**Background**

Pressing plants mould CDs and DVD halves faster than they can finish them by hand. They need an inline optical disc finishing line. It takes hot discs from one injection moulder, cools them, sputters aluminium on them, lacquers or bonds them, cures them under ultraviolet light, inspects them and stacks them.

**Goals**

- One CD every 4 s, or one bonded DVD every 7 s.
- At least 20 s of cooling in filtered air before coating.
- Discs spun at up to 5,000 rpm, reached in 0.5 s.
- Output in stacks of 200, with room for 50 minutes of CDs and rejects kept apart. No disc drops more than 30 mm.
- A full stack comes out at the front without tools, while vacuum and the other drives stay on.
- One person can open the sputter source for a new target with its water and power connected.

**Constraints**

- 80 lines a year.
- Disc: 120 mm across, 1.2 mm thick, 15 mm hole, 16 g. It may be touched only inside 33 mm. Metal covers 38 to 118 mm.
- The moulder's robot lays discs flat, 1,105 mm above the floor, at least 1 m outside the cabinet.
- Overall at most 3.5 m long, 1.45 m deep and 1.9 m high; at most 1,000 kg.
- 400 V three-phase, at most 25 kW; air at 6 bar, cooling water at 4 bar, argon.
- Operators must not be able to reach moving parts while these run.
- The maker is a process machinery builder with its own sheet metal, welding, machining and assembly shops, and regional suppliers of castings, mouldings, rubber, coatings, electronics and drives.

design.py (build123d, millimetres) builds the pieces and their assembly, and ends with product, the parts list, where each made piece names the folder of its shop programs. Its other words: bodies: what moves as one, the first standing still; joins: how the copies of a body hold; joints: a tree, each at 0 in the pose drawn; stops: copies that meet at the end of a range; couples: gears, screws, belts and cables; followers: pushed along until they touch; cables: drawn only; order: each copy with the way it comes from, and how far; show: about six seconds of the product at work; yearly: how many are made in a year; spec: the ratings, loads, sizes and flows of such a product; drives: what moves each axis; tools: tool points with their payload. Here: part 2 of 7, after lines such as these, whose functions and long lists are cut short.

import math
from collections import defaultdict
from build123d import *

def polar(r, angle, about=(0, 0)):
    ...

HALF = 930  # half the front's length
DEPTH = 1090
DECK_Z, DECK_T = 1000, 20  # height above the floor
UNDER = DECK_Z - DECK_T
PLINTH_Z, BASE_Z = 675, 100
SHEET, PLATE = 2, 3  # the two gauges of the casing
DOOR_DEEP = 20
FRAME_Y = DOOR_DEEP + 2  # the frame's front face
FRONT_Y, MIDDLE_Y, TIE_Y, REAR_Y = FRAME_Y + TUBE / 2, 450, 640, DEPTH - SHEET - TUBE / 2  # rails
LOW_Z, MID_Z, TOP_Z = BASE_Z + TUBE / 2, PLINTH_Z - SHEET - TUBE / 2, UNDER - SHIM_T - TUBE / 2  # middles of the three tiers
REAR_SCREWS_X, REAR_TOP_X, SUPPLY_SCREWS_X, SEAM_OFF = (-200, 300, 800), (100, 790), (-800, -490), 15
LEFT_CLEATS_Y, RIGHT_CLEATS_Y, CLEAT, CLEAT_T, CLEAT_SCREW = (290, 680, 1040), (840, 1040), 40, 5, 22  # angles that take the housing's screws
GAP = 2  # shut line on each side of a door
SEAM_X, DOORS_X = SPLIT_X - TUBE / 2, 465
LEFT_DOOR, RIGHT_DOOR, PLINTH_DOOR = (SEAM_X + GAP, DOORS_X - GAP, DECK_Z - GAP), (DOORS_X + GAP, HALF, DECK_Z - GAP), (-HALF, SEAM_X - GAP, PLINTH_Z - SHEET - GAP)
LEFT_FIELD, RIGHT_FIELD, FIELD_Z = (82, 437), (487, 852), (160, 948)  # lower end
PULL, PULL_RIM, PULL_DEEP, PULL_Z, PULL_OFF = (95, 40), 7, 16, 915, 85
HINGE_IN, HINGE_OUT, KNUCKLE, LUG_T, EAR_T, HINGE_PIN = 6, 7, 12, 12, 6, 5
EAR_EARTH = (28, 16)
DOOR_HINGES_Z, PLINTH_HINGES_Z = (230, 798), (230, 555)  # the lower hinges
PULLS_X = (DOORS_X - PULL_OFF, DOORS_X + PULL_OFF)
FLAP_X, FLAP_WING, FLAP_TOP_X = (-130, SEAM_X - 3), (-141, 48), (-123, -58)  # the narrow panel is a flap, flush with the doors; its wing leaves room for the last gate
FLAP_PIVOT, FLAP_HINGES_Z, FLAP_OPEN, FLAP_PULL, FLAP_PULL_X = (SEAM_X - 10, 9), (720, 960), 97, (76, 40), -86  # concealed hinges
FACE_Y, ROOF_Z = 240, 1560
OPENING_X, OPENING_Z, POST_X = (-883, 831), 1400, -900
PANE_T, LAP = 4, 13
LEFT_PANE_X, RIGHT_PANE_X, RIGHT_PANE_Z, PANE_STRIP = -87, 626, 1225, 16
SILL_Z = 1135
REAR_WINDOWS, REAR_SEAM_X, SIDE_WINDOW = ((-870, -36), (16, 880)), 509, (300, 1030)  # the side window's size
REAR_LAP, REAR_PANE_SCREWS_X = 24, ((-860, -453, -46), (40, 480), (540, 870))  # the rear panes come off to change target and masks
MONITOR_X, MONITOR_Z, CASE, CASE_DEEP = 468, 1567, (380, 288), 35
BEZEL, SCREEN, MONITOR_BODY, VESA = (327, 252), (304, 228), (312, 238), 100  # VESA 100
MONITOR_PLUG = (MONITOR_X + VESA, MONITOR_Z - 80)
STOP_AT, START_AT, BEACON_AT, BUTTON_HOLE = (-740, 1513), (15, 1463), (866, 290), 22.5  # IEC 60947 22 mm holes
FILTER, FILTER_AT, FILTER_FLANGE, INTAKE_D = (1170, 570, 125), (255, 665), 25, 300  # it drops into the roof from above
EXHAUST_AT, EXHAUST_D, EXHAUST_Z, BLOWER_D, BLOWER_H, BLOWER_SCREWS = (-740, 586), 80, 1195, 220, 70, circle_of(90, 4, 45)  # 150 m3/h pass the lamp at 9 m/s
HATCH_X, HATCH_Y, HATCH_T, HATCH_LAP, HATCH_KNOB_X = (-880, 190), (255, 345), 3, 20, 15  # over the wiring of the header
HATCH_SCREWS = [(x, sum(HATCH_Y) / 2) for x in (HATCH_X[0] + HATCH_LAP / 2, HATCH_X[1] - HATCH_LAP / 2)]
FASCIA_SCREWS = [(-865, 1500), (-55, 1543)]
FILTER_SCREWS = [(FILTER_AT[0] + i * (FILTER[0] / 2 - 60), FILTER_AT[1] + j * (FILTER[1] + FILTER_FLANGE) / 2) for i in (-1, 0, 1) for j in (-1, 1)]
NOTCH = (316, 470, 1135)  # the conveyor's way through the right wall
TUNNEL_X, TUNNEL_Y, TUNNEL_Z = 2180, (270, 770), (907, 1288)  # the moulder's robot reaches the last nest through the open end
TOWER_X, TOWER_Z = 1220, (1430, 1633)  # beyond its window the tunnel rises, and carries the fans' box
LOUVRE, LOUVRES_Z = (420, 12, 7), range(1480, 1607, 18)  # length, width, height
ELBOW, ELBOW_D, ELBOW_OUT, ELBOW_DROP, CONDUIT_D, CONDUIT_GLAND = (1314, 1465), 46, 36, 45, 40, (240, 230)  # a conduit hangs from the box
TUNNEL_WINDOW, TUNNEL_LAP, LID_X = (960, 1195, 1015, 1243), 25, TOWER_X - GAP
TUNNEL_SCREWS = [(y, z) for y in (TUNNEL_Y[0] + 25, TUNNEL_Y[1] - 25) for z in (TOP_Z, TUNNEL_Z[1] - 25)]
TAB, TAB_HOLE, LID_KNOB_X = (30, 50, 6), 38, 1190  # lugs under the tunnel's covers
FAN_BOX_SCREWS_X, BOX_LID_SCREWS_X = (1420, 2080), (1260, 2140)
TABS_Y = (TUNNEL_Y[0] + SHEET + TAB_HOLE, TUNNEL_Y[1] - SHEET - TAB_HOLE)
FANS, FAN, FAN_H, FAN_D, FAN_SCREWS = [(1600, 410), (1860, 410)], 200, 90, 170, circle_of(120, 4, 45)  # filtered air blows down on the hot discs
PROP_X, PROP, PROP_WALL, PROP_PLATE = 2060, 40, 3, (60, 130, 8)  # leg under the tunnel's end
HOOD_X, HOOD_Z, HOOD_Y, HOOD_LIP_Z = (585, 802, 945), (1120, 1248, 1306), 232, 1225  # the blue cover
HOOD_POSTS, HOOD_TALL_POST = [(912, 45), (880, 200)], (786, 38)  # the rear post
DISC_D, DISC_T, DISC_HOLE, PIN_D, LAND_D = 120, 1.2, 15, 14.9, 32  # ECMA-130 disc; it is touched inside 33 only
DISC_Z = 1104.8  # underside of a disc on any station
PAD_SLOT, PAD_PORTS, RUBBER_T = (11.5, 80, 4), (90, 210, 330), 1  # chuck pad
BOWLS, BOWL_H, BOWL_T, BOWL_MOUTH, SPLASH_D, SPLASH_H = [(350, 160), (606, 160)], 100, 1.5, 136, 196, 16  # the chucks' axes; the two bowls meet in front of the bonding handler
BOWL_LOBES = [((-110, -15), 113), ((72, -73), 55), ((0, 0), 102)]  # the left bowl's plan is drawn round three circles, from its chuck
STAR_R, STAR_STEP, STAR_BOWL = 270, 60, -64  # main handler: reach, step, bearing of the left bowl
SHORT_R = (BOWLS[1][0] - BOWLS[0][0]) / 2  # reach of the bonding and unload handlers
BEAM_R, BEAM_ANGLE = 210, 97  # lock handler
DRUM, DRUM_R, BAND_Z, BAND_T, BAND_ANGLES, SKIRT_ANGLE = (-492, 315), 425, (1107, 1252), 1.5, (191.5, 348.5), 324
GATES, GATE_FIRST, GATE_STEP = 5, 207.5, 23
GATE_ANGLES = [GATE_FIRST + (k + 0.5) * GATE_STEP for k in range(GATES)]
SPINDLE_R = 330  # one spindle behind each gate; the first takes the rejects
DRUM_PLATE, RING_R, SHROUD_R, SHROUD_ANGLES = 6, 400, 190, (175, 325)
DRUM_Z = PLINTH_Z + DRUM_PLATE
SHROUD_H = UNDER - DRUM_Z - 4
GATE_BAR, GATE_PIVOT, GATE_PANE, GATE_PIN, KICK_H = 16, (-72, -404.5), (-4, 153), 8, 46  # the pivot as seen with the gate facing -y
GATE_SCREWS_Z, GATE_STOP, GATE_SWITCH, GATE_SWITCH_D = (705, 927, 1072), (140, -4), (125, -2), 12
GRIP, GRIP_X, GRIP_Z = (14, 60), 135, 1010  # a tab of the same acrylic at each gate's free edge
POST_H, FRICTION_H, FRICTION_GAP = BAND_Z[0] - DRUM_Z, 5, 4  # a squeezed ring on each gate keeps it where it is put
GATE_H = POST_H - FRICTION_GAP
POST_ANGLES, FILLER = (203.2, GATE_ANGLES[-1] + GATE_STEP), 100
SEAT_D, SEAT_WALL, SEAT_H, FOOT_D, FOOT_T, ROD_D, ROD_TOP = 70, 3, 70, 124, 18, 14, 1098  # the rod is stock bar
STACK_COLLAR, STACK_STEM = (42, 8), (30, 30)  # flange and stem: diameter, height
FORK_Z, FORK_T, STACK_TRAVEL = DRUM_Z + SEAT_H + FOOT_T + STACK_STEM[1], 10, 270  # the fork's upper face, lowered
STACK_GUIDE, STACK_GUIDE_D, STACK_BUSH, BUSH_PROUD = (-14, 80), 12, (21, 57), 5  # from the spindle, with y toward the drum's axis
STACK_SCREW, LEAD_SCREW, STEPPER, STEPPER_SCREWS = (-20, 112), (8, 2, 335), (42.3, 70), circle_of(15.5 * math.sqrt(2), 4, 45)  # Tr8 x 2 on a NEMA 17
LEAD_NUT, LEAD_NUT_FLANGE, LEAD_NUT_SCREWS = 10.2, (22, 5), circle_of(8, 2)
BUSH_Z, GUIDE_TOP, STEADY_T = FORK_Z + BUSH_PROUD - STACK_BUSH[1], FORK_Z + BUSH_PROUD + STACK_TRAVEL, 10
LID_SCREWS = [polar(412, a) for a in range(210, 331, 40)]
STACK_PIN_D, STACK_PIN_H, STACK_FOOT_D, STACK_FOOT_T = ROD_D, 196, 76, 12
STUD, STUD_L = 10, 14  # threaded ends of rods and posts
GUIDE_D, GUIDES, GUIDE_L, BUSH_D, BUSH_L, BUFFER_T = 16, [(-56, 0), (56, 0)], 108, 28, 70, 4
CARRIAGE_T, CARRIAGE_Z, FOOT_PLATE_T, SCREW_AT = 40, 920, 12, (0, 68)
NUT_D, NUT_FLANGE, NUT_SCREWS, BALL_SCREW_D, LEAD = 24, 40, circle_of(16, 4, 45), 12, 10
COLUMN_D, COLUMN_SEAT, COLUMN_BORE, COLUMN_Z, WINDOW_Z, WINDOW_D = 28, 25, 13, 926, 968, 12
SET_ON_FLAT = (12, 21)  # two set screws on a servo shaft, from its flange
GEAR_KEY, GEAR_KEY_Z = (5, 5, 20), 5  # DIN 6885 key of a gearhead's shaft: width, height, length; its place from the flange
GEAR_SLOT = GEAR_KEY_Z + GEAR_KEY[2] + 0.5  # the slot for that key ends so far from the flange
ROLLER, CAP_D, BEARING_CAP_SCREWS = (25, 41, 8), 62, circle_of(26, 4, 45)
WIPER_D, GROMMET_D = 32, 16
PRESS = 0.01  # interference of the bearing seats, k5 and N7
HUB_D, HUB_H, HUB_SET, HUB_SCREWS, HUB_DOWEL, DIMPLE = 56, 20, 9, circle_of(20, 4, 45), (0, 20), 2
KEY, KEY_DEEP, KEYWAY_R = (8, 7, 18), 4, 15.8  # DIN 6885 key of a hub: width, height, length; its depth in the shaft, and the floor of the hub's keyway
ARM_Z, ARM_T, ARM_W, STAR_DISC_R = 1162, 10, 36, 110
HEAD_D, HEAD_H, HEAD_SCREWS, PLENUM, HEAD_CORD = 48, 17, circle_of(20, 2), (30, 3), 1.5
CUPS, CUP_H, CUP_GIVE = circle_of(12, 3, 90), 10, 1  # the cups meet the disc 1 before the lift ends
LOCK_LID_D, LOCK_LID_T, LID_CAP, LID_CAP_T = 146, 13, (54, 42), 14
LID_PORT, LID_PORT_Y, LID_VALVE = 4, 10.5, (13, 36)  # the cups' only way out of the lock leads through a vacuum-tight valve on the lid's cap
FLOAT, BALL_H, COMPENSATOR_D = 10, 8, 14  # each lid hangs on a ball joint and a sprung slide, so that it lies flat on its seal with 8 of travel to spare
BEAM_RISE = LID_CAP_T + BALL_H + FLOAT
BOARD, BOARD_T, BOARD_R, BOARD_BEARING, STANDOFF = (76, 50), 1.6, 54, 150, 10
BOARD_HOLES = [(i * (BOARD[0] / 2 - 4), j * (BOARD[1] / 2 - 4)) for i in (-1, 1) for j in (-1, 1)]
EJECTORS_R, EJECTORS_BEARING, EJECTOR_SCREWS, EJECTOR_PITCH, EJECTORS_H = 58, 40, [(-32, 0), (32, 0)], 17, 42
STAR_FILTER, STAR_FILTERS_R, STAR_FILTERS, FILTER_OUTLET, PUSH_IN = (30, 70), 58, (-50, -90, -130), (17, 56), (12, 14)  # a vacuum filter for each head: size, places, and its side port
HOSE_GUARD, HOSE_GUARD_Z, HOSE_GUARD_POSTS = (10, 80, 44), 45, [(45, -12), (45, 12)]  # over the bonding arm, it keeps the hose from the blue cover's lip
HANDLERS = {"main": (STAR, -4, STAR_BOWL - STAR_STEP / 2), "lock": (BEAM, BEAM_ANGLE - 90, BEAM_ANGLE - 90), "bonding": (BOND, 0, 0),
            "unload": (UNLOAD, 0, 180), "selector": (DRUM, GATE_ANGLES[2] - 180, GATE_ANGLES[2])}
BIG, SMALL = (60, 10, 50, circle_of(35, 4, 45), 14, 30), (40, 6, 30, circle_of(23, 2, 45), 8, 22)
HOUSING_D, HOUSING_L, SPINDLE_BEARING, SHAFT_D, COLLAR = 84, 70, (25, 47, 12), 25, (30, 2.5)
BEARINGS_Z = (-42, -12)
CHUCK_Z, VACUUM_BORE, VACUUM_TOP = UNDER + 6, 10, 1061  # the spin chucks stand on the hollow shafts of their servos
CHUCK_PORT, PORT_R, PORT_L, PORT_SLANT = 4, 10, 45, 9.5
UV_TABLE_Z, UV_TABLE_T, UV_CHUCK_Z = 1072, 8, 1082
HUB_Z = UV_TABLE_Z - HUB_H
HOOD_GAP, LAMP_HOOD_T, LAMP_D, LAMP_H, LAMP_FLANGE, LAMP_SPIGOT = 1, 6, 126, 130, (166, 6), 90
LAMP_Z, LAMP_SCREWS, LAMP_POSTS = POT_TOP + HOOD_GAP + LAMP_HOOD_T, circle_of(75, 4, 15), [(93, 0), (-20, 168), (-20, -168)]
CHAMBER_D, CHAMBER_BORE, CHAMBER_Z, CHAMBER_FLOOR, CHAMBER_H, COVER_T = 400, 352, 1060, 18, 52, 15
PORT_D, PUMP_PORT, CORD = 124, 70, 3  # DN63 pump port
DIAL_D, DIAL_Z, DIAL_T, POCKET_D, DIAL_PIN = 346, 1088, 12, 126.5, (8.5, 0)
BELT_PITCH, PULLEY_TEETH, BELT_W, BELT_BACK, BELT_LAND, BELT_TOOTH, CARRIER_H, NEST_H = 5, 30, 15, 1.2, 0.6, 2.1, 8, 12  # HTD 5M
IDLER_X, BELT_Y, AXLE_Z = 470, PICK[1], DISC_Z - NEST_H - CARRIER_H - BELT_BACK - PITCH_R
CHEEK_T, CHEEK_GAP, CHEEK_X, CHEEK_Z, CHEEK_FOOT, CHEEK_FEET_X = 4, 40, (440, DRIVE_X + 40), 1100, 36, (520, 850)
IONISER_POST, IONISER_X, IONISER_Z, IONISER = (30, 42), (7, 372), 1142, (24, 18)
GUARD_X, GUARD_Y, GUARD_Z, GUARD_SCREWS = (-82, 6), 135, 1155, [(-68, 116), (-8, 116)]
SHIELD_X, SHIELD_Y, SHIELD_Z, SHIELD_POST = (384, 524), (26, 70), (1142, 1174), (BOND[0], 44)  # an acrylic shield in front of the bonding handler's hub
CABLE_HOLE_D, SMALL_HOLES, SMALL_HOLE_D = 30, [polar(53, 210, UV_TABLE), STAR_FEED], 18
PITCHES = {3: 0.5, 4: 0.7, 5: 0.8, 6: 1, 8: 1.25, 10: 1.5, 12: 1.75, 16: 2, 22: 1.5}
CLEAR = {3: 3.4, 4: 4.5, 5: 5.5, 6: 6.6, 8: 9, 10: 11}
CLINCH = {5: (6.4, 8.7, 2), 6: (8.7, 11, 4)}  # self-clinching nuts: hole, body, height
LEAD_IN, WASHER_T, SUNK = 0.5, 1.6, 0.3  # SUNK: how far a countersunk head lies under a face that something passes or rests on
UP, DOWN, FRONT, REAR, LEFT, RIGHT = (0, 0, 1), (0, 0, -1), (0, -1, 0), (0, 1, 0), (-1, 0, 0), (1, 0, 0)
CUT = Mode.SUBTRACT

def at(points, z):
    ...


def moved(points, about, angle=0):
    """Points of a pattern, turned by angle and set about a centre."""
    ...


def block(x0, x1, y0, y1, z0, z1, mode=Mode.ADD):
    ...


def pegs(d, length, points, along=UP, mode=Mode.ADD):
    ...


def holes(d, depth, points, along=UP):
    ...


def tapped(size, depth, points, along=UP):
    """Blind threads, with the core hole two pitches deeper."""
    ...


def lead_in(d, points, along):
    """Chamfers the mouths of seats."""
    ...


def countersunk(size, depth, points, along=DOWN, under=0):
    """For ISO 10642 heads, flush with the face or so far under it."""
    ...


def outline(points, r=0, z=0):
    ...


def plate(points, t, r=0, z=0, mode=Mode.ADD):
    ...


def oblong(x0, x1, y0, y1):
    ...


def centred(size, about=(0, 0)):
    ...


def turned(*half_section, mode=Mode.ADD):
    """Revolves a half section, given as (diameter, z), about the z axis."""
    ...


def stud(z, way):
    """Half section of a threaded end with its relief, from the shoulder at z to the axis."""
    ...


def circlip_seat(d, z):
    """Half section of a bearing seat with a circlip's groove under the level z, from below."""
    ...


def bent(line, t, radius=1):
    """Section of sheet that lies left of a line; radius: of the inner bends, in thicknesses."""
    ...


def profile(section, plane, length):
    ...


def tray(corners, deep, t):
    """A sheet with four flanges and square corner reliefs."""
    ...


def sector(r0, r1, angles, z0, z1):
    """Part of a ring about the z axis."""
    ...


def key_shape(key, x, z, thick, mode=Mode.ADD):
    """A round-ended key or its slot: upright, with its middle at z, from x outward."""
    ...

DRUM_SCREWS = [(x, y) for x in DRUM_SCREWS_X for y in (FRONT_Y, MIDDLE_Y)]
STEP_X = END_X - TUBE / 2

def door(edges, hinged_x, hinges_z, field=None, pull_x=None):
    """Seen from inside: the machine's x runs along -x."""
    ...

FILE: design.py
def make_left_door():
    return door(LEFT_DOOR, LEFT_DOOR[0], DOOR_HINGES_Z, LEFT_FIELD, PULLS_X[0])


def make_right_door():
    return door(RIGHT_DOOR, RIGHT_DOOR[1], DOOR_HINGES_Z, RIGHT_FIELD, PULLS_X[1])


def make_plinth_door():
    return door(PLINTH_DOOR, PLINTH_DOOR[0], PLINTH_HINGES_Z)


def make_hinge_lug():
    r, back = KNUCKLE / 2, HINGE_OUT + FRAME_Y
    with BuildPart() as lug:
        plate([(-r, 0), (r, 0), (r, HINGE_OUT + 5), (24, back - 6), (24, back), (2, back), (-r, back - 8)], LUG_T, z=-LUG_T / 2)
        pegs(KNUCKLE, LUG_T, [(0, 0, -LUG_T / 2)])
        holes(HINGE_PIN + 0.2, LUG_T, [(0, 0, -LUG_T / 2)])
    return lug.part


def make_hinge_ear():
    r, inside = KNUCKLE / 2, HINGE_OUT + SHEET
    with BuildPart() as ear:
        plate([(-r, 0), (r, 0), (r, inside), (36, inside), (36, inside + 14), (18, inside + 14), (12, inside + 8), (-r, inside + 8)], EAR_T, z=-EAR_T / 2)
        pegs(KNUCKLE, EAR_T, [(0, 0, -EAR_T / 2)])
        holes(HINGE_PIN, EAR_T, [(0, 0, -EAR_T / 2)])
        holes(6, EAR_T, at([EAR_EARTH], -EAR_T / 2))
    return ear.part


def make_door_magnet():
    with BuildPart() as magnet:
        pegs(25, FRAME_Y - SHEET, [(0, 0, 0)])
        pegs(6, 8, [(0, 0, 0)], DOWN)
    return magnet.part


def recessed_pull(size):
    w, h = (side - PULL_RIM - 0.2 for side in size)
    with BuildPart() as pull:
        plate(centred(size), 2, 3)
        plate(centred((w, h)), PULL_DEEP, z=-PULL_DEEP)
        for side in (-1, 1):  # barbs behind the sheet
            barb = outline([(side * h / 2, -SHEET - 0.1), (side * (h / 2 + 0.7), -SHEET - 0.1), (side * h / 2, -SHEET - 5)])
            profile(barb, Plane.YZ.offset(-15), 30)
        plate(centred((w - 3, h - 3)), PULL_DEEP + 0.5, 3, 1.5 - PULL_DEEP, CUT)
    return pull.part


def make_narrow_panel():
    (left, right), low, top, relief = FLAP_X, PLINTH_Z + GAP, DECK_Z - GAP, 2 * SHEET + 1
    with BuildPart() as panel:
        profile(bent([FLAP_WING, (left, 0), (right, 0)], SHEET), Plane.XY.offset(low), top - relief - low)
        profile(bent([(DOOR_DEEP, top), (0, top), (0, top - relief - 1)], SHEET), Plane.YZ.offset(FLAP_TOP_X[0]), FLAP_TOP_X[1] - FLAP_TOP_X[0])
        with Locations((FLAP_PULL_X, 0, PULL_Z)):
            Box(FLAP_PULL[0] - PULL_RIM, 3 * SHEET, FLAP_PULL[1] - PULL_RIM, mode=CUT)
    return panel.part


def make_flap_lug():
    r, leg = KNUCKLE / 2, SEAM_X - FLAP_PIVOT[0]
    with BuildPart() as lug:
        plate([(-r, 0), (r, 0), (r, 18), (leg, 22), (leg, 42), (4, 42), (-r, 22)], LUG_T, z=-LUG_T / 2)
        pegs(KNUCKLE, LUG_T, [(0, 0, -LUG_T / 2)])
        holes(HINGE_PIN + 0.2, LUG_T, [(0, 0, -LUG_T / 2)])
    return lug.part


def make_flap_ear():
    r, inside = KNUCKLE / 2, SHEET - FLAP_PIVOT[1]
    with BuildPart() as ear:
        plate([(-26, inside), (r, inside), (r, r), (-8, r), (-26, inside + 6)], EAR_T, 1.5, -EAR_T / 2)
        holes(HINGE_PIN, EAR_T, [(0, 0, -EAR_T / 2)])
    return ear.part


# ---------------------------------------------------------------- upper housing
WALL_TOP = ROOF_Z - PLATE
VESA_HOLES = centred((VESA, VESA), (MONITOR_X, MONITOR_Z))
REAR_PANE_SCREWS = [[(x, z) for x in xs for z in (SILL_Z - REAR_LAP / 2, OPENING_Z + REAR_LAP / 2)] for xs in REAR_PANE_SCREWS_X]


def make_fascia():
    (x0, x1), (m0, m1), m_top = OPENING_X, (MONITOR_X - CASE[0] / 2 - 3, MONITOR_X + CASE[0] / 2 + 3), MONITOR_Z + CASE[1] / 2 + 3
    with BuildPart() as fascia:
        plate([(-HALF, PLINTH_Z), (POST_X, PLINTH_Z), (POST_X, BAND_Z[1]), (x0, BAND_Z[1]), (x0, OPENING_Z), (x1, OPENING_Z), (x1, DECK_Z), (HALF, DECK_Z),
               (HALF, ROOF_Z), (m1, ROOF_Z), (m1, m_top), (m0, m_top), (m0, ROOF_Z), (-HALF, ROOF_Z)], PLATE, 2)
        holes(BUTTON_HOLE, PLATE, at([STOP_AT, START_AT], 0))
        holes(CLEAR[4], PLATE, at(VESA_HOLES, 0))
        holes(CLEAR[5], PLATE, at(FASCIA_SCREWS, 0))
        holes(CABLE_HOLE_D, PLATE, at([MONITOR_PLUG], 0))
    return fascia.part


def make_monitor_case():
    with BuildPart() as case:
        tray(centred(CASE), CASE_DEEP, SHEET)
        plate(centred((MONITOR_BODY[0] + 1, MONITOR_BODY[1] + 1)), SHEET, 1, mode=CUT)
    return case.part


def make_left_wall():
    y0, y1 = FACE_Y + PLATE, DEPTH - SHEET
    with BuildPart() as wall:
        plate(oblong(y0, y1, PLINTH_Z, WALL_TOP), PLATE)
        plate(oblong(*SIDE_WINDOW, SILL_Z, OPENING_Z), PLATE, 5, mode=CUT)
        holes(8, PLATE, [(y, PLINTH_Z + CLEAT_SCREW, 0) for y in LEFT_CLEATS_Y])
    return wall.part


def make_right_wall():  # the machine's y runs along -x
    y0, y1 = FACE_Y + PLATE, DEPTH - SHEET
    with BuildPart() as wall:
        plate(oblong(-y1, -y0, DECK_Z, WALL_TOP), PLATE)
        block(-NOTCH[1], -NOTCH[0], DECK_Z, NOTCH[2], 0, PLATE, CUT)
        holes(8, PLATE, [(-y, DECK_Z + CLEAT_SCREW, 0) for y in RIGHT_CLEATS_Y])
        holes(CLINCH[6][0], PLATE, [(-y, z, 0) for y, z in TUNNEL_SCREWS[1::2]])
    return wall.part


def make_rear_wall():
    with BuildPart() as wall:
        edge = HALF - SHEET - 1
        plate([(-HALF, PLINTH_Z), (STEP_X - 1, PLINTH_Z), (STEP_X - 1, TOP_Z), (edge, TOP_Z), (edge, DECK_Z), (HALF, DECK_Z), (HALF, WALL_TOP), (-HALF, WALL_TOP)], SHEET)
        for window in REAR_WINDOWS:
            plate(oblong(*window, SILL_Z, OPENING_Z), SHEET, 5, mode=CUT)
        holes(8, SHEET, [(x, TOP_Z + SEAM_OFF, 0) for x in REAR_TOP_X])
        holes(CLINCH[6][0], SHEET, at(sum(REAR_PANE_SCREWS, []), 0))
    return wall.part


def make_roof():
    with BuildPart() as roof:
        plate(oblong(-HALF, HALF, FACE_Y + PLATE, DEPTH), PLATE)
        plate(centred((FILTER[0] + 4, FILTER[1] + 4), FILTER_AT), PLATE, 4, mode=CUT)
        plate(oblong(HATCH_X[0] + HATCH_LAP, HATCH_X[1] - HATCH_LAP, HATCH_Y[0] + HATCH_LAP, HATCH_Y[1] - HATCH_LAP), PLATE, 5, mode=CUT)
        holes(CLINCH[6][0], PLATE, at(FILTER_SCREWS + HATCH_SCREWS, 0))
        holes(BUTTON_HOLE, PLATE, at([BEACON_AT], 0))
        holes(EXHAUST_D + 2, PLATE, at([EXHAUST_AT], 0))
        holes(7, PLATE, at(moved(BLOWER_SCREWS, EXHAUST_AT), 0))
    return roof.part


def make_roof_hatch():
    with BuildPart() as hatch:
        plate(oblong(*HATCH_X, *HATCH_Y), HATCH_T, 4)
        holes(7, HATCH_T, at(HATCH_SCREWS + [(HATCH_KNOB_X, sum(HATCH_Y) / 2)], 0))
    return hatch.part


def pane(points, screws=()):
    with BuildPart() as part:
        plate(points, PANE_T, 3)
        if screws:
            holes(8, PANE_T, at(screws, 0))  # wide, so that the acrylic can grow
    return part.part


def make_front_pane():
    (x0, x1), top, low = OPENING_X, OPENING_Z + LAP, BAND_Z[1] + GAP
    return pane([(x0 - LAP, low), (LEFT_PANE_X, low), (LEFT_PANE_X, top - PANE_STRIP), (RIGHT_PANE_X, top - PANE_STRIP), (RIGHT_PANE_X, RIGHT_PANE_Z), (x1 + LAP, RIGHT_PANE_Z), (x1 + LAP, top), (x0 - LAP, top)])


def make_rear_left_pane():
    return pane(oblong(REAR_WINDOWS[0][0] - REAR_LAP, REAR_WINDOWS[0][1] + REAR_LAP, SILL_Z - REAR_LAP, OPENING_Z + REAR_LAP), REAR_PANE_SCREWS[0])


def make_rear_middle_pane():
    return pane(oblong(REAR_WINDOWS[1][0] - REAR_LAP, REAR_SEAM_X - GAP, SILL_Z - REAR_LAP, OPENING_Z + REAR_LAP), REAR_PANE_SCREWS[1])


def make_rear_right_pane():
    return pane(oblong(REAR_SEAM_X + GAP, REAR_WINDOWS[1][1] + REAR_LAP, SILL_Z - REAR_LAP, OPENING_Z + REAR_LAP), REAR_PANE_SCREWS[2])


def make_side_pane():
    return pane(oblong(SIDE_WINDOW[0] - LAP, SIDE_WINDOW[1] + LAP, SILL_Z - LAP, OPENING_Z + LAP))


def make_tunnel_pane():
    x0, x1, z0, z1 = TUNNEL_WINDOW
    return pane(oblong(x0 - TUNNEL_LAP, x1 + TUNNEL_LAP, z0 - TUNNEL_LAP, z1 + TUNNEL_LAP))


STAND_W, STAND_SCREWS = 50, [(x, CHEEK_GAP / 2 + CHEEK_T + CHEEK_FOOT - 12) for x in (-14, 14)]  # the conveyor's far end stands on the leg
PROP_SCREWS = [p for angle in (0, 180) for p in moved(STAND_SCREWS, (PROP_X, BELT_Y), angle)]
LID_KNOBS, FAN_BOX_SCREWS, BOX_LID_SCREWS = ([(x, y) for x in xs for y in TABS_Y] for xs in ([LID_KNOB_X], FAN_BOX_SCREWS_X, BOX_LID_SCREWS_X))


def make_tunnel():
    (y0, y1), (z0, z1), (w0, w1, h0, h1) = TUNNEL_Y, TUNNEL_Z, TUNNEL_WINDOW
    with BuildPart() as tunnel:
        profile(bent([(y0, TOWER_Z[0]), (y0, z0), (y1, z0), (y1, z1)], SHEET), Plane.YZ.offset(HALF + PLATE), TUNNEL_X - HALF - PLATE)
        block(HALF, TOWER_X, y0, y0 + SHEET, z1, TOWER_Z[0], CUT)
        block(w0, w1, y0, y0 + SHEET, h0, h1, CUT)
        holes(8, SHEET, at(PROP_SCREWS, z0))
    return tunnel.part


def make_tunnel_flange():
    (y0, y1), (z0, z1) = TUNNEL_Y, TUNNEL_Z
    with BuildPart() as flange:
        plate(oblong(y0, y1, z0, z1), PLATE, 4)
        plate(oblong(y0 + 40, y1 - 40, DECK_Z - 10, z1 - 60), PLATE, 5, mode=CUT)
        holes(8, PLATE, at(TUNNEL_SCREWS, 0))
    return flange.part


def make_tunnel_step():
    (y0, y1), low = TUNNEL_Y, TUNNEL_Z[1]
    with BuildPart() as step:
        profile(bent([(TUNNEL_X, y1), (TOWER_X, y1), (TOWER_X, y0 + SHEET)], SHEET), Plane.XY.offset(low), TOWER_Z[0] - low)
    return step.part


def make_tunnel_lid():
    (y0, y1), top, left = TUNNEL_Y, TUNNEL_Z[1] + SHEET, HALF + PLATE + GAP
    with BuildPart() as lid:
        profile(bent([(y1 + 4.5, top - 14), (y1 + 4.5, top), (y0 - 4.5, top), (y0 - 4.5, top - 14)], SHEET), Plane.YZ.offset(left), LID_X - left)
        holes(8, SHEET, at(LID_KNOBS, TUNNEL_Z[1]))
    return lid.part


def make_fan_box():
    (y0, y1), (z0, z1) = TUNNEL_Y, TOWER_Z
    with BuildPart() as box:
        profile(bent([(y0, z1), (y0, z0), (y1, z0), (y1, z1)], SHEET), Plane.YZ.offset(TOWER_X + SHEET), TUNNEL_X - TOWER_X - 2 * SHEET)
        holes(FAN_D, SHEET, at(FANS, z0))
        holes(6, SHEET, at([p for fan in FANS for p in moved(FAN_SCREWS, fan)], z0))
        holes(8, SHEET, at(FAN_BOX_SCREWS, z0))
        holes(40.5, SHEET, [(ELBOW[0], y0, ELBOW[1])], REAR)
    return box.part


BOX_END = oblong((TUNNEL_Y[0] - TUNNEL_Y[1]) / 2, (TUNNEL_Y[1] - TUNNEL_Y[0]) / 2, *TOWER_Z)


def make_box_end():
    with BuildPart() as end:
        plate(BOX_END, SHEET, 2)
    return end.part


def louvre_hood():
    length, width, height = LOUVRE
    with BuildPart() as hood:
        profile(outline([(-width / 2, 0), (width / 2, 0), (-width / 2, height)]), Plane.YZ.offset(-length / 2), length)
        extrude(Plane.XZ.offset(-width / 2) * outline([(-length / 2, 0), (length / 2, 0), (length / 2 - height, height), (height - length / 2, height)]), width, FRONT, mode=Mode.INTERSECT)
    return hood.part


def make_louvre_wall():
    hood = louvre_hood()
    with BuildPart() as wall:
        plate(BOX_END, SHEET)
        for level, mode in ((SHEET, Mode.ADD), (0, CUT)):
            with Locations([(0, z, level) for z in LOUVRES_Z]):
                add(hood, mode=mode)
    return wall.part


def make_box_lid():  # it comes off to change the fans' filters
    with BuildPart() as lid:
        plate(oblong(TOWER_X, TUNNEL_X, *TUNNEL_Y), SHEET, 2)
        holes(8, SHEET, at(BOX_LID_SCREWS, 0))
    return lid.part


def make_lid_tab():
    with BuildPart() as tab:
        plate(oblong(-TAB[0] / 2, TAB[0] / 2, -TAB_HOLE, TAB[1] - TAB_HOLE), TAB[2], 1)
        holes(6, TAB[2], [(0, 0, 0)])
    return tab.part


def make_tunnel_leg():
    with BuildPart() as leg:
        with BuildSketch(Plane.XY.offset(BASE_Z)):
            RectangleRounded(PROP, PROP, 2 * PROP_WALL)
            RectangleRounded(PROP - 2 * PROP_WALL, PROP - 2 * PROP_WALL, PROP_WALL, mode=CUT)
        extrude(amount=TUNNEL_Z[0] - PROP_PLATE[2] - BASE_Z)
    return leg.part


def make_leg_plate():
    with BuildPart() as top:
        plate(centred(PROP_PLATE[:2]), PROP_PLATE[2], 4)
        holes(6, PROP_PLATE[2], at(moved(PROP_SCREWS, (-PROP_X, -BELT_Y)), 0))
    return top.part


def make_blue_cover():
    (x0, x1, x2), (z0, z1, z2) = HOOD_X, HOOD_Z
    with BuildPart() as cover:
        profile(bent([(x2, z0), (x2, z1), (x1, z1), (x1, z2), (x0, z2), (x0, HOOD_LIP_Z)], SHEET), Plane.XZ.offset(-HOOD_Y), HOOD_Y - SHEET)
        holes(7, SHEET, at(HOOD_POSTS, z1) + at([HOOD_TALL_POST], z2), DOWN)
    return cover.part


def make_blue_cover_front():
    (x0, x1, x2), (z0, z1, z2) = HOOD_X, HOOD_Z
    with BuildPart() as front:
        plate([(x0, z0), (x2, z0), (x2, z1), (x1, z1), (x1, z2), (x0, z2)], SHEET, 2)
    return front.part


def post(d, height, thread):
    """A post that screws into the deck, tapped at its top."""
    with BuildPart() as part:
        turned((0, height), (d - 1, height), (d, height - 0.5), (d, 0), *stud(0, -1))
        tapped(thread, 2.5 * thread + 2, [(0, 0, height)], DOWN)
    return part.part


def make_cover_post():
    return post(30, HOOD_Z[1] - SHEET - DECK_Z, 6)


def make_tall_cover_post():
    return post(20, HOOD_Z[2] - SHEET - DECK_Z, 6)


def make_ioniser_post():
    return post(40, IONISER_Z - DECK_Z, 6)


def make_dwell_post():
    return post(LAND_D, DISC_Z - NEST_H - DECK_Z, 4)


def make_hood_post():
    return post(25, LAMP_Z - LAMP_HOOD_T - DECK_Z, 6)


def make_light_guard():
    with BuildPart() as guard:
        profile(bent([(GUARD_Y - 30, DECK_Z), (GUARD_Y, DECK_Z), (GUARD_Y, GUARD_Z)], SHEET), Plane.YZ.offset(GUARD_X[0]), GUARD_X[1] - GUARD_X[0])
        holes(6, SHEET, at(GUARD_SCREWS, DECK_Z))
    return guard.part


def make_shield_post():
    return post(14, SHIELD_Z[1] - PANE_T - DECK_Z, 6)


def make_hub_shield():
    (front, rear), (low, top) = SHIELD_Y, SHIELD_Z
    with BuildPart() as shield:
        profile(bent([(rear, top), (front, top), (front, low)], PANE_T), Plane.YZ.offset(SHIELD_X[0]), SHIELD_X[1] - SHIELD_X[0])
        holes(7, PANE_T, at([SHIELD_POST], top), DOWN)
    return shield.part


# ---------------------------------------------------------------- output drum, about its own axis
def gate_point(angle, offset=(0, 0)):
    """A point given from the pivot of the gate that faces this way."""
    return moved([(GATE_PIVOT[0] + offset[0], GATE_PIVOT[1] + offset[1])], (0, 0), angle + 90)[0]


PIVOTS = [gate_point(a) for a in GATE_ANGLES]
GATE_STOPS, GATE_SWITCHES = ([gate_point(a, offset) for a in GATE_ANGLES] for offset in (GATE_STOP, GATE_SWITCH))
SPINDLE_PLACES = [polar(SPINDLE_R, a) for a in GATE_ANGLES]
CHORD_Y = polar(DRUM_R, BAND_ANGLES[0])[1]


def make_drum_base():
    corners = [polar(DRUM_R + 1, GATE_FIRST + k * GATE_STEP) for k in range(GATES + 1)]
    side, back = corners[-1][0] + 6, MIDDLE_Y + 25 - DRUM[1]
    with BuildPart() as base:
        plate([(-DRUM_R + 110, back), (-DRUM_R + 40, CHORD_Y + 5), (-DRUM_R + 8, CHORD_Y + 5), *corners, (side, corners[-1][1] + 12), (side, back)], DRUM_PLATE, 4)
        holes(7.5, DRUM_PLATE, at(moved(DRUM_SCREWS, (-DRUM[0], -DRUM[1])), 0))
        holes(GATE_PIN + 0.2, DRUM_PLATE, at(PIVOTS, 0))
        holes(GATE_PIN, DRUM_PLATE, at(GATE_STOPS, 0))
        holes(8, DRUM_PLATE, at(SPINDLE_PLACES, 0))  # vents of the seats
        for size, pattern in ((6, [STACK_GUIDE]), (3, moved(STEPPER_SCREWS, STACK_SCREW))):
            countersunk(size, DRUM_PLATE, at([p for place, angle in zip(SPINDLE_PLACES, GATE_ANGLES) for p in moved(pattern, place, angle + 90)], 0), UP, SUNK)
    return base.part


def make_drum_shroud():
    with BuildPart() as shroud:
        sector(SHROUD_R - SHEET, SHROUD_R, SHROUD_ANGLES, 0, SHROUD_H)
    return shroud.part


def make_drum_band():
    with BuildPart() as band:
        sector(DRUM_R - BAND_T, DRUM_R, BAND_ANGLES, 0, BAND_Z[1] - BAND_Z[0])
        sector(DRUM_R - BAND_T, DRUM_R, (SKIRT_ANGLE, BAND_ANGLES[1]), DECK_Z + 1 - BAND_Z[0], 0)
    return band.part


def make_gate_ring():
    with BuildPart() as ring:
        sector(RING_R, DRUM_R - BAND_T, BAND_ANGLES, 0, 4)
        holes(GATE_PIN + 0.2, 4, at(PIVOTS, 0))
        holes(GATE_SWITCH_D, 4, at(GATE_SWITCHES, 0))
    return ring.part


def segment(r, chord):
    with BuildSketch() as face:
        Circle(r)
        with Locations((0, chord)):
            Rectangle(2 * r, 2 * r, align=(Align.CENTER, Align.MIN), mode=CUT)
    return face.sketch


def make_lid_ring():
    with BuildPart() as ring:
        extrude(segment(DRUM_R - BAND_T, CHORD_Y), 4)
        extrude(segment(RING_R, CHORD_Y - 25), 4, mode=CUT)
        holes(4, 4, at(LID_SCREWS, 0))
    return ring.part


def make_drum_lid():
    with BuildPart() as lid:
        extrude(segment(DRUM_R - BAND_T - 2, CHORD_Y + 4), DRUM_PLATE)
        holes(5.5, DRUM_PLATE, at(LID_SCREWS, 0))
    return lid.part


def gate_bar(height, z0):
    block(-GATE_BAR / 2, GATE_BAR / 2, -GATE_BAR / 2, GATE_BAR / 2, 0, height)
    holes(4, GATE_BAR, [(2, -GATE_BAR / 2, z - z0) for z in GATE_SCREWS_Z], REAR)


def make_drum_post():
    with BuildPart() as bar:
        gate_bar(POST_H, DRUM_Z)
    return bar.part


def make_gate_bar():
    with BuildPart() as bar:
        gate_bar(GATE_H, DRUM_Z)
        holes(GATE_PIN, 15, [(0, 0, 0)])
        holes(GATE_PIN, 13, [(0, 0, GATE_H)], DOWN)
    return bar.part


def make_gate_pane():
    with BuildPart() as part:
        plate(oblong(*GATE_PANE, DRUM_Z + 1, BAND_Z[0] - GAP), PANE_T, 1)
        holes(CLEAR[4], PANE_T, [(2, z, 0) for z in GATE_SCREWS_Z])
    return part.part


def make_gate_grip():
    with BuildPart() as grip:
        plate([(0, 0), (GRIP[0], 8), (GRIP[0], GRIP[1] - 8), (0, GRIP[1])], PANE_T)
    return grip.part


def make_kick_strip():
    with BuildPart() as strip:
        plate(oblong(*GATE_PANE, DRUM_Z + 1, DRUM_Z + 1 + KICK_H), BAND_T, 1)
        holes(CLEAR[4], BAND_T, [(2, GATE_SCREWS_Z[0], 0)])
    return strip.part

def make_filler_pane():
    with BuildPart() as part:
        plate(oblong(GATE_PANE[0] - 2, FILLER, DRUM_Z + 1, BAND_Z[0] - GAP), PANE_T, 1)
        holes(CLEAR[4], PANE_T, [(2, z, 0) for z in GATE_SCREWS_Z])
    return part.part


def make_spindle_seat():
    with BuildPart() as seat:
        pegs(SEAT_D, SEAT_H, [(0, 0, 0)])
        holes(SEAT_D - 2 * SEAT_WALL, SEAT_H, [(0, 0, 0)])
    return seat.part


def make_spindle_foot():
    spigot = SEAT_D - 2 * SEAT_WALL - 0.5
    with BuildPart() as foot:
        turned((0, -5), (spigot - 7, -5), (spigot, -1.5), (spigot, 0), (FOOT_D - 2, 0), (FOOT_D, 1), (FOOT_D, FOOT_T - 4), (FOOT_D - 4, FOOT_T - 2), (LAND_D, FOOT_T - 2), (LAND_D, FOOT_T), (0, FOOT_T))
        holes(STUD, FOOT_T + 5, [(0, 0, -5)])
    return foot.part


def make_spindle_rod():
    height = ROD_TOP - DRUM_Z - SEAT_H - FOOT_T
    with BuildPart() as rod:
        turned((0, height), (6, height), (ROD_D, height - 12), (ROD_D, 0), *stud(0, -1))
    return rod.part


def make_stack_collar():
    (d, t), (stem, height), bore = STACK_COLLAR, STACK_STEM, ROD_D + 0.5
    with BuildPart() as collar:
        turned((bore, 0), (stem - 1, 0), (stem, 0.5), (stem, height), (d, height), (d, height + t - 1), (d - 2, height + t), (LAND_D, height + t), (LAND_D, height + t + 2), (bore, height + t + 2))
    return collar.part


def make_stack_fork():
    """Its slot opens toward the gate, so that the spindle comes out with its collar."""
    slot, x = STACK_STEM[0] + 1, STACK_SCREW[0]
    with BuildPart() as fork:
        plate([(-26, -16), (26, -16), (26, 26), (6, 84), (x + 15, 127), (x - 15, 127), (x - 15, 70), (-26, 26)], FORK_T, 4)
        holes(slot, FORK_T, [(0, 0, 0)])
        plate([(-slot / 2, 0), (-slot / 2, -8), (-slot / 2 - 3, -16), (slot / 2 + 3, -16), (slot / 2, -8), (slot / 2, 0)], FORK_T, mode=CUT)
        holes(STACK_BUSH[0] + 0.03, FORK_T, at([STACK_GUIDE], 0))
        holes(LEAD_NUT + 0.3, FORK_T, at([STACK_SCREW], 0))
        holes(CLEAR[3], FORK_T, at(moved(LEAD_NUT_SCREWS, STACK_SCREW), 0))
    return fork.part


def make_stack_guide():  # cut from h6 linear shafting
    d, length = STACK_GUIDE_D, GUIDE_TOP - DRUM_Z
    with BuildPart() as shaft:
        turned((0, 0), (d - 1, 0), (d, 0.5), (d, length - 0.5), (d - 1, length), (0, length))
        tapped(6, 16, [(0, 0, 0)])
        tapped(6, 16, [(0, 0, length)], DOWN)
    return shaft.part


def make_stop_tube():
    return ring(STACK_GUIDE_D + 4, STACK_GUIDE_D + 1, BUSH_Z - DRUM_Z)


def make_screw_steady():
    """On top of the guide it ends the lift, and is a plain bearing for the lead screw's tip."""
    with BuildPart() as steady:
        with BuildSketch():
            SlotArc(Edge.make_line(STACK_GUIDE, STACK_SCREW), 22)
        extrude(amount=STEADY_T)
        holes(CLEAR[6], STEADY_T, at([STACK_GUIDE], 0))
        holes(LEAD_SCREW[0] + 0.3, STEADY_T, at([STACK_SCREW], 0))
    return steady.part


def make_stack_pin():
    with BuildPart() as pin:
        turned((0, STACK_PIN_H), (STACK_PIN_D - 8, STACK_PIN_H), (STACK_PIN_D, STACK_PIN_H - 6), (STACK_PIN_D, 0), *stud(0, -1))
    return pin.part


def make_stack_pin_foot():
    with BuildPart() as foot:
        turned((0, 0), (STACK_FOOT_D - 1, 0), (STACK_FOOT_D, 0.5), (STACK_FOOT_D, STACK_FOOT_T - 3), (STACK_FOOT_D - 4, STACK_FOOT_T - 1), (30, STACK_FOOT_T - 1), (24, STUD_L + 2), (0, STUD_L + 2))
        holes(STUD, STUD_L + 2, [(0, 0, 0)])
    return foot.part


def discs(count):
    with BuildPart() as stack:
        pegs(DISC_D, count * DISC_T, [(0, 0, 0)])
        holes(DISC_HOLE, count * DISC_T, [(0, 0, 0)])
    return stack.part


# ---------------------------------------------------------------- lift-and-swing unit
def make_guide_shaft():  # cut from h6 linear shafting, which comes ground, with a hard skin and a soft core
    with BuildPart() as shaft:
        turned((0, 0), (GUIDE_D - 1, 0), (GUIDE_D, 0.5), (GUIDE_D, GUIDE_L - 0.5), (GUIDE_D - 1, GUIDE_L), (0, GUIDE_L))
        tapped(8, 20, [(0, 0, 0)])
        tapped(8, 20, [(0, 0, GUIDE_L)], DOWN)
    return shaft.part


def make_foot_plate():
    with BuildPart() as foot:
        plate([(-72, -16), (-40, -16), (-40, 33), (40, 33), (40, -16), (72, -16), (72, 44), (36, 103), (-36, 103), (-72, 44)], FOOT_PLATE_T, 6)
        holes(CLEAR[8], FOOT_PLATE_T, at(GUIDES, 0))
        holes(BIG[2] + 0.4, FOOT_PLATE_T, at([SCREW_AT], 0))
        holes(5, FOOT_PLATE_T, at(moved(BIG[3], SCREW_AT), 0))
    return foot.part


def make_carriage():
    with BuildPart() as carriage:
        plate([(-76, -18), (-38, -34), (38, -34), (76, -18), (76, 18), (22, 90), (-22, 90), (-76, 18)], CARRIAGE_T, 10)
        holes(BUSH_D + 0.03, CARRIAGE_T, at(GUIDES, 0))
        holes(ROLLER[1] - 5, CARRIAGE_T, [(0, 0, 0)])
        holes(ROLLER[1] - PRESS, ROLLER[2], [(0, 0, CARRIAGE_T)], DOWN)
        tapped(4, 9, at(BEARING_CAP_SCREWS, CARRIAGE_T), DOWN)
        holes(BIG[2] + 0.4, 3.5, [(0, 0, 0)])  # the servo finds its place by the column
        tapped(5, 12, at(BIG[3], 0))
        holes(NUT_D, CARRIAGE_T, at([SCREW_AT], 0))
        holes(CLEAR[4], CARRIAGE_T, at(moved(NUT_SCREWS, SCREW_AT), 0))
        holes(6, 34, [(0, 0, z) for z in SET_ON_FLAT], FRONT)  # ways to the column's set screws
        lead_in(BUSH_D, at(GUIDES, CARRIAGE_T), DOWN)
        lead_in(ROLLER[1], [(0, 0, CARRIAGE_T)], DOWN)
        lead_in(NUT_D, at([SCREW_AT], 0), UP)
    return carriage.part


def make_bearing_cap():
    with BuildPart() as cap:
        pegs(CAP_D, SHEET, [(0, 0, 0)])
        holes(ROLLER[1] - 5, SHEET, [(0, 0, 0)])
        holes(CLEAR[4], SHEET, at(BEARING_CAP_SCREWS, 0))
    return cap.part


def gearhead_slot(flange):
    """Takes the key of a gearhead whose flange lies at this height. It runs out through the shaft's end at its full width."""
    key_shape((GEAR_KEY[0], 0, GEAR_SLOT), 0, flange + GEAR_SLOT / 2, COLUMN_D, CUT)


def hub_seat(z):
    """Keyway, and the dimple of the set screw, for a hub that stands at z."""
    key_shape(KEY, COLUMN_SEAT / 2 - KEY_DEEP, z + HUB_H / 2, KEY_DEEP, CUT)
    holes(6.2, COLUMN_D, [(0, DIMPLE - COLUMN_SEAT / 2, z + HUB_SET)], FRONT)


def column(arm_z):
    """It passes through the hub, and its end is the arm's pilot."""
    low, high, top = CARRIAGE_Z + CARRIAGE_T - COLUMN_Z, arm_z - HUB_H - COLUMN_Z, arm_z + ARM_T - COLUMN_Z
    with BuildPart() as part:
        turned((COLUMN_BORE, 27), (BIG[4], 27), (BIG[4], 0), (COLUMN_SEAT - 1, 0), (COLUMN_SEAT + PRESS, 0.5), *circlip_seat(COLUMN_SEAT, low - ROLLER[2]), (COLUMN_SEAT + PRESS, low),
               (COLUMN_D, low), (COLUMN_D, high), (COLUMN_SEAT - 0.02, high), (COLUMN_SEAT - 0.02, top - 0.5), (COLUMN_SEAT - 1, top), (GROMMET_D, top), (GROMMET_D, top - ARM_T), (COLUMN_BORE, top - ARM_T))
        holes(5, COLUMN_D, [(0, 0, CARRIAGE_Z + z - COLUMN_Z) for z in SET_ON_FLAT], FRONT)
        holes(WINDOW_D, COLUMN_D, [(0, 0, WINDOW_Z - COLUMN_Z)], FRONT)  # hoses and leads enter here
        gearhead_slot(CARRIAGE_Z - COLUMN_Z)
        hub_seat(high)
    return part.part


def make_column():
    return column(ARM_Z)


def make_long_column():
    return column(ARM_Z + BEAM_RISE)


def make_hub():
    with BuildPart() as hub:
        turned((COLUMN_SEAT + 1, 0), (HUB_D - 1, 0), (HUB_D, 0.5), (HUB_D, HUB_H - 0.5), (HUB_D - 1, HUB_H), (COLUMN_SEAT, HUB_H), (COLUMN_SEAT, 0.5))
        block(0, KEYWAY_R, -KEY[0] / 2, KEY[0] / 2, 0, HUB_H, CUT)
        holes(5, HUB_H, at(HUB_SCREWS, 0))
        holes(4, 8, at([HUB_DOWEL], HUB_H), DOWN)
        holes(6, HUB_D, [(0, 0, HUB_SET)], FRONT)
    return hub.part


def hub_holes(t, angle=0):
    """Pilot, dowel and screws of a plate on a hub, whose key points this way."""
    holes(COLUMN_SEAT, t, [(0, 0, 0)])
    holes(4, t, at(moved([HUB_DOWEL], (0, 0), angle), 0))
    holes(CLEAR[5], t, at(moved(HUB_SCREWS, (0, 0), angle), 0))


def arm(reach, bearings, root_r, key_angle=0, floating=False):
    """Arm plate: a round root on the hub and a lightened spoke to each head."""
    with BuildSketch() as shape:
        Circle(root_r)
        for bearing in bearings:
            with Locations(Rot(0, 0, bearing)):
                Rectangle(reach, ARM_W, align=(Align.MIN, Align.CENTER))
                with Locations((reach, 0)):
                    Circle(HEAD_D / 2 + 3)
                with Locations(((reach + root_r - HEAD_D / 2) / 2, 0)):
                    SlotOverall(reach - root_r - HEAD_D / 2 - 24, ARM_W / 3, mode=CUT)
    extrude(shape.sketch, ARM_T)
    hub_holes(ARM_T, key_angle)
    for bearing in bearings:
        holes(COMPENSATOR_D if floating else 5, ARM_T, at([polar(reach, bearing)], 0))
        if not floating:
            holes(CLEAR[4], ARM_T, at(moved(HEAD_SCREWS, polar(reach, bearing), bearing), 0))


STAR_ARMS = (-90 + STAR_STEP, -90, -90 - STAR_STEP)
BOARD_AT, EJECTORS_AT = ((polar(r, bearing), bearing - 90) for r, bearing in ((BOARD_R, BOARD_BEARING), (EJECTORS_R, EJECTORS_BEARING)))  # place and turn on the star


def make_main_arm():
    with BuildPart() as part:
        arm(STAR_R, STAR_ARMS, STAR_DISC_R)
        holes(3, ARM_T, at(moved(BOARD_HOLES, *BOARD_AT), 0))
        holes(5, ARM_T, at(moved(EJECTOR_SCREWS, *EJECTORS_AT), 0))
        holes(8, ARM_T, at([polar(STAR_FILTERS_R, bearing) for bearing in STAR_FILTERS], 0))
    return part.part


def make_lock_beam():
    with BuildPart() as part:
        arm(BEAM_R, (0, 180), HUB_D / 2 + 2, floating=True)
    return part.part


def make_short_arm():
    with BuildPart() as part:
        arm(SHORT_R, (0,), HUB_D / 2 + 2)
        holes(3, ARM_T, at(HOSE_GUARD_POSTS, 0))
        holes(4, ARM_T, at(moved([HUB_DOWEL], (0, 0), -HANDLERS["unload"][2]), 0))  # the dowel's place on the unload handler
    return part.part


def make_hose_guard():
    x0, x1, width = HOSE_GUARD
    with BuildPart() as guard:
        plate(oblong(x0, x1, -width / 2, width / 2), PLATE, 6)
        holes(CLEAR[3], PLATE, at(HOSE_GUARD_POSTS, 0))
    return guard.part


def make_selector_arm():
    with BuildPart() as part:
        arm(SPINDLE_R, (0,), HUB_D / 2 + 2, 180)
    return part.part


def suction_ports():
    holes(PLENUM[0], PLENUM[1], [(0, 0, HEAD_H)], DOWN)
    holes(PLENUM[0] + 2 * HEAD_CORD, 0.8 * HEAD_CORD, [(0, 0, HEAD_H)], DOWN)  # an O-ring seals the plenum on the arm
    holes(5, HEAD_H, at(CUPS, 0))
    tapped(4, 10, at(HEAD_SCREWS, HEAD_H), DOWN)


def make_suction_head():
    with BuildPart() as head:
        turned((0, 0), (HEAD_D - 1, 0), (HEAD_D, 0.5), (HEAD_D, HEAD_H - 0.5), (HEAD_D - 1, HEAD_H), (0, HEAD_H))
        suction_ports()
    return head.part


def make_lock_lid():
    seat = HEAD_H - LOCK_LID_T
    with BuildPart() as lid:
        turned((0, 0), (PORT_D - 5, 0), (PORT_D - 2, 1.5), (PORT_D - 2, seat), (LOCK_LID_D - 1, seat), (LOCK_LID_D, seat + 0.5), (LOCK_LID_D, seat + 5), (HEAD_D + 8, HEAD_H), (0, HEAD_H))
        suction_ports()
    return lid.part


def make_lid_cap():
    """It closes the lid's plenum. The thread for the ball joint is blind."""
    side, middle = LID_CAP[1] / 2, LID_CAP_T / 2
    with BuildPart() as cap:
        plate(centred(LID_CAP), LID_CAP_T, 8)
        tapped(8, 7.5, [(0, 0, LID_CAP_T)], DOWN)
        holes(CLEAR[4], LID_CAP_T, at(HEAD_SCREWS, 0))
        holes(LID_PORT, middle + 3, [(0, LID_PORT_Y, 0)])
        holes(5, 6, [(0, side, middle)], FRONT)
        holes(5 - PITCHES[5], side - LID_PORT_Y, [(0, side, middle)], FRONT)
    return cap.part


def make_valve_board():
    with BuildPart() as board:
        plate(centred(BOARD), BOARD_T)
        holes(3.2, BOARD_T, at(BOARD_HOLES, 0))
    return board.part


# ---------------------------------------------------------------- spindle unit and stations
def make_spindle_housing():
    seat, width, (low, high), pilot, end = SPINDLE_BEARING[1] - PRESS, SPINDLE_BEARING[2], BEARINGS_Z, BIG[2], -HOUSING_L
    with BuildPart() as housing:
        turned((pilot + 0.4, end), (HOUSING_D - 1, end), (HOUSING_D, end + 0.5), (HOUSING_D, -0.5), (HOUSING_D - 1, 0), (pilot - 0.02, 0), (pilot - 0.02, 2.5), (pilot - 1, 3), (seat + 1, 3), (seat, 2.5),
               (seat, high), (seat - 5, high), (seat - 5, low + width), (seat, low + width), (seat, low - 1), (seat + 2, low - 2), (seat + 2, end + 3.5), (pilot + 0.4, end + 3.5))  # the gearhead finds its place by the shaft
        holes(7, HOUSING_L, at(BIG[3], end))
        holes(6, HOUSING_D, [(0, 0, end + z) for z in SET_ON_FLAT], FRONT)  # ways to the shaft's set screws
    return housing.part


def spindle(top):
    bore, end, collar = SPINDLE_BEARING[0], 6 - HOUSING_L, BEARINGS_Z[1] + SPINDLE_BEARING[2]
    turned((0, top), (SHAFT_D - 1, top), (SHAFT_D - 0.02, top - 0.5), (SHAFT_D - 0.02, collar + COLLAR[1]), (COLLAR[0], collar + COLLAR[1]), (COLLAR[0], collar),
           (bore + PRESS, collar), *circlip_seat(bore, BEARINGS_Z[0])[::-1], (bore + PRESS, end + 0.5), (bore - 1, end), (0, end))
    holes(BIG[4], BIG[5] - 4, [(0, 0, end)])
    holes(5, bore, [(0, 0, z - HOUSING_L) for z in SET_ON_FLAT], FRONT)


def make_spindle_shaft():
    with BuildPart() as shaft:
        spindle(UV_TABLE_Z + UV_TABLE_T - UNDER)
        hub_seat(HUB_Z - UNDER)
    return shaft.part


def make_dial_shaft():
    top = DIAL_Z - CHAMBER_Z
    with BuildPart() as shaft:
        spindle(top)
        gearhead_slot(-HOUSING_L)
        tapped(8, 16, [(0, 0, top)], DOWN)
        holes(4, 8, at([DIAL_PIN], top), DOWN)
    return shaft.part


def centring_pin(z, pad=0):
    """Half section from the land that carries the disc or its pad, over the pin, to the axis."""
    return [(LAND_D, z - pad), (PIN_D, z - pad), (PIN_D, z + 2), (PIN_D - 4, z + 5), (0, z + 5)]


def make_chuck_pad():
    """Vacuum in its slots, 14 N at 0.6 bar, drives the disc with 0.13 N m; 5,000 rpm in half a second takes 0.03."""
    r, sweep, width = PAD_SLOT
    with BuildPart() as pad:
        with BuildSketch():
            Circle(LAND_D / 2)
            Circle(DISC_HOLE / 2, mode=CUT)
            for port in PAD_PORTS:
                SlotArc(Edge.make_circle(r, start_angle=port - sweep / 2, end_angle=port + sweep / 2), width, mode=CUT)
        extrude(amount=RUBBER_T)
    return pad.part


def chuck_ports():
    """Mouth and direction of each slanted way from the pad to the end of the bore."""
    inward, down = polar(-1, 90 - PORT_SLANT)
    return [(Vector(*polar(PORT_R, port), DISC_Z - RUBBER_T - CHUCK_Z), Vector(*polar(inward, port), down)) for port in PAD_PORTS]


def make_spin_chuck():
    """It bottoms on the O-ring at the tip of its servo's hollow shaft."""
    seat, top = UNDER + BIG[5] - CHUCK_Z, VACUUM_TOP - CHUCK_Z
    with BuildPart() as chuck:
        turned((BIG[4] + 1, 0), (LAND_D - 1, 0), (LAND_D, 0.5), *centring_pin(DISC_Z - CHUCK_Z, RUBBER_T), (0, top), (VACUUM_BORE, top), (VACUUM_BORE, seat), (BIG[4], seat), (BIG[4], 0.5))
        for mouth, way in chuck_ports():
            holes(CHUCK_PORT, PORT_L + 1, [mouth - way], way)
        holes(5, LAND_D, [(0, 0, UNDER + z - CHUCK_Z) for z in SET_ON_FLAT], FRONT)
    return chuck.part


def bowl_arcs():
    """Centre, radius, first bearing and sweep of each round part of a bowl's wall."""
    flats = [math.degrees(math.atan2(b[1] - a[1], b[0] - a[0]) - math.acos((r - s) / math.dist(a, b))) for (a, r), (b, s) in zip(BOWL_LOBES, BOWL_LOBES[1:] + BOWL_LOBES[:1])]
    return [(centre, r, first, (last - first) % 360) for (centre, r), first, last in zip(BOWL_LOBES, flats[-1:] + flats, flats)]


def bowl_plan(inset=0):
    with BuildSketch() as plan:
        with BuildLine():
            arcs = [CenterArc(centre, r - inset, first, sweep) for centre, r, first, sweep in bowl_arcs()]
            for before, after in zip(arcs, arcs[1:] + arcs[:1]):
                Line(before @ 1, after @ 0)
        make_face()
    return plan.sketch


def make_bowl_wall():
    """Wall, floor and top are welded to a tub that lifts off over its chuck for cleaning. Turned over, they make the right one."""
    with BuildPart() as wall:
        extrude(bowl_plan(), BOWL_H - 2 * SHEET, UP)
        extrude(bowl_plan(BOWL_T), BOWL_H - 2 * SHEET, UP, mode=CUT)
    return wall.part
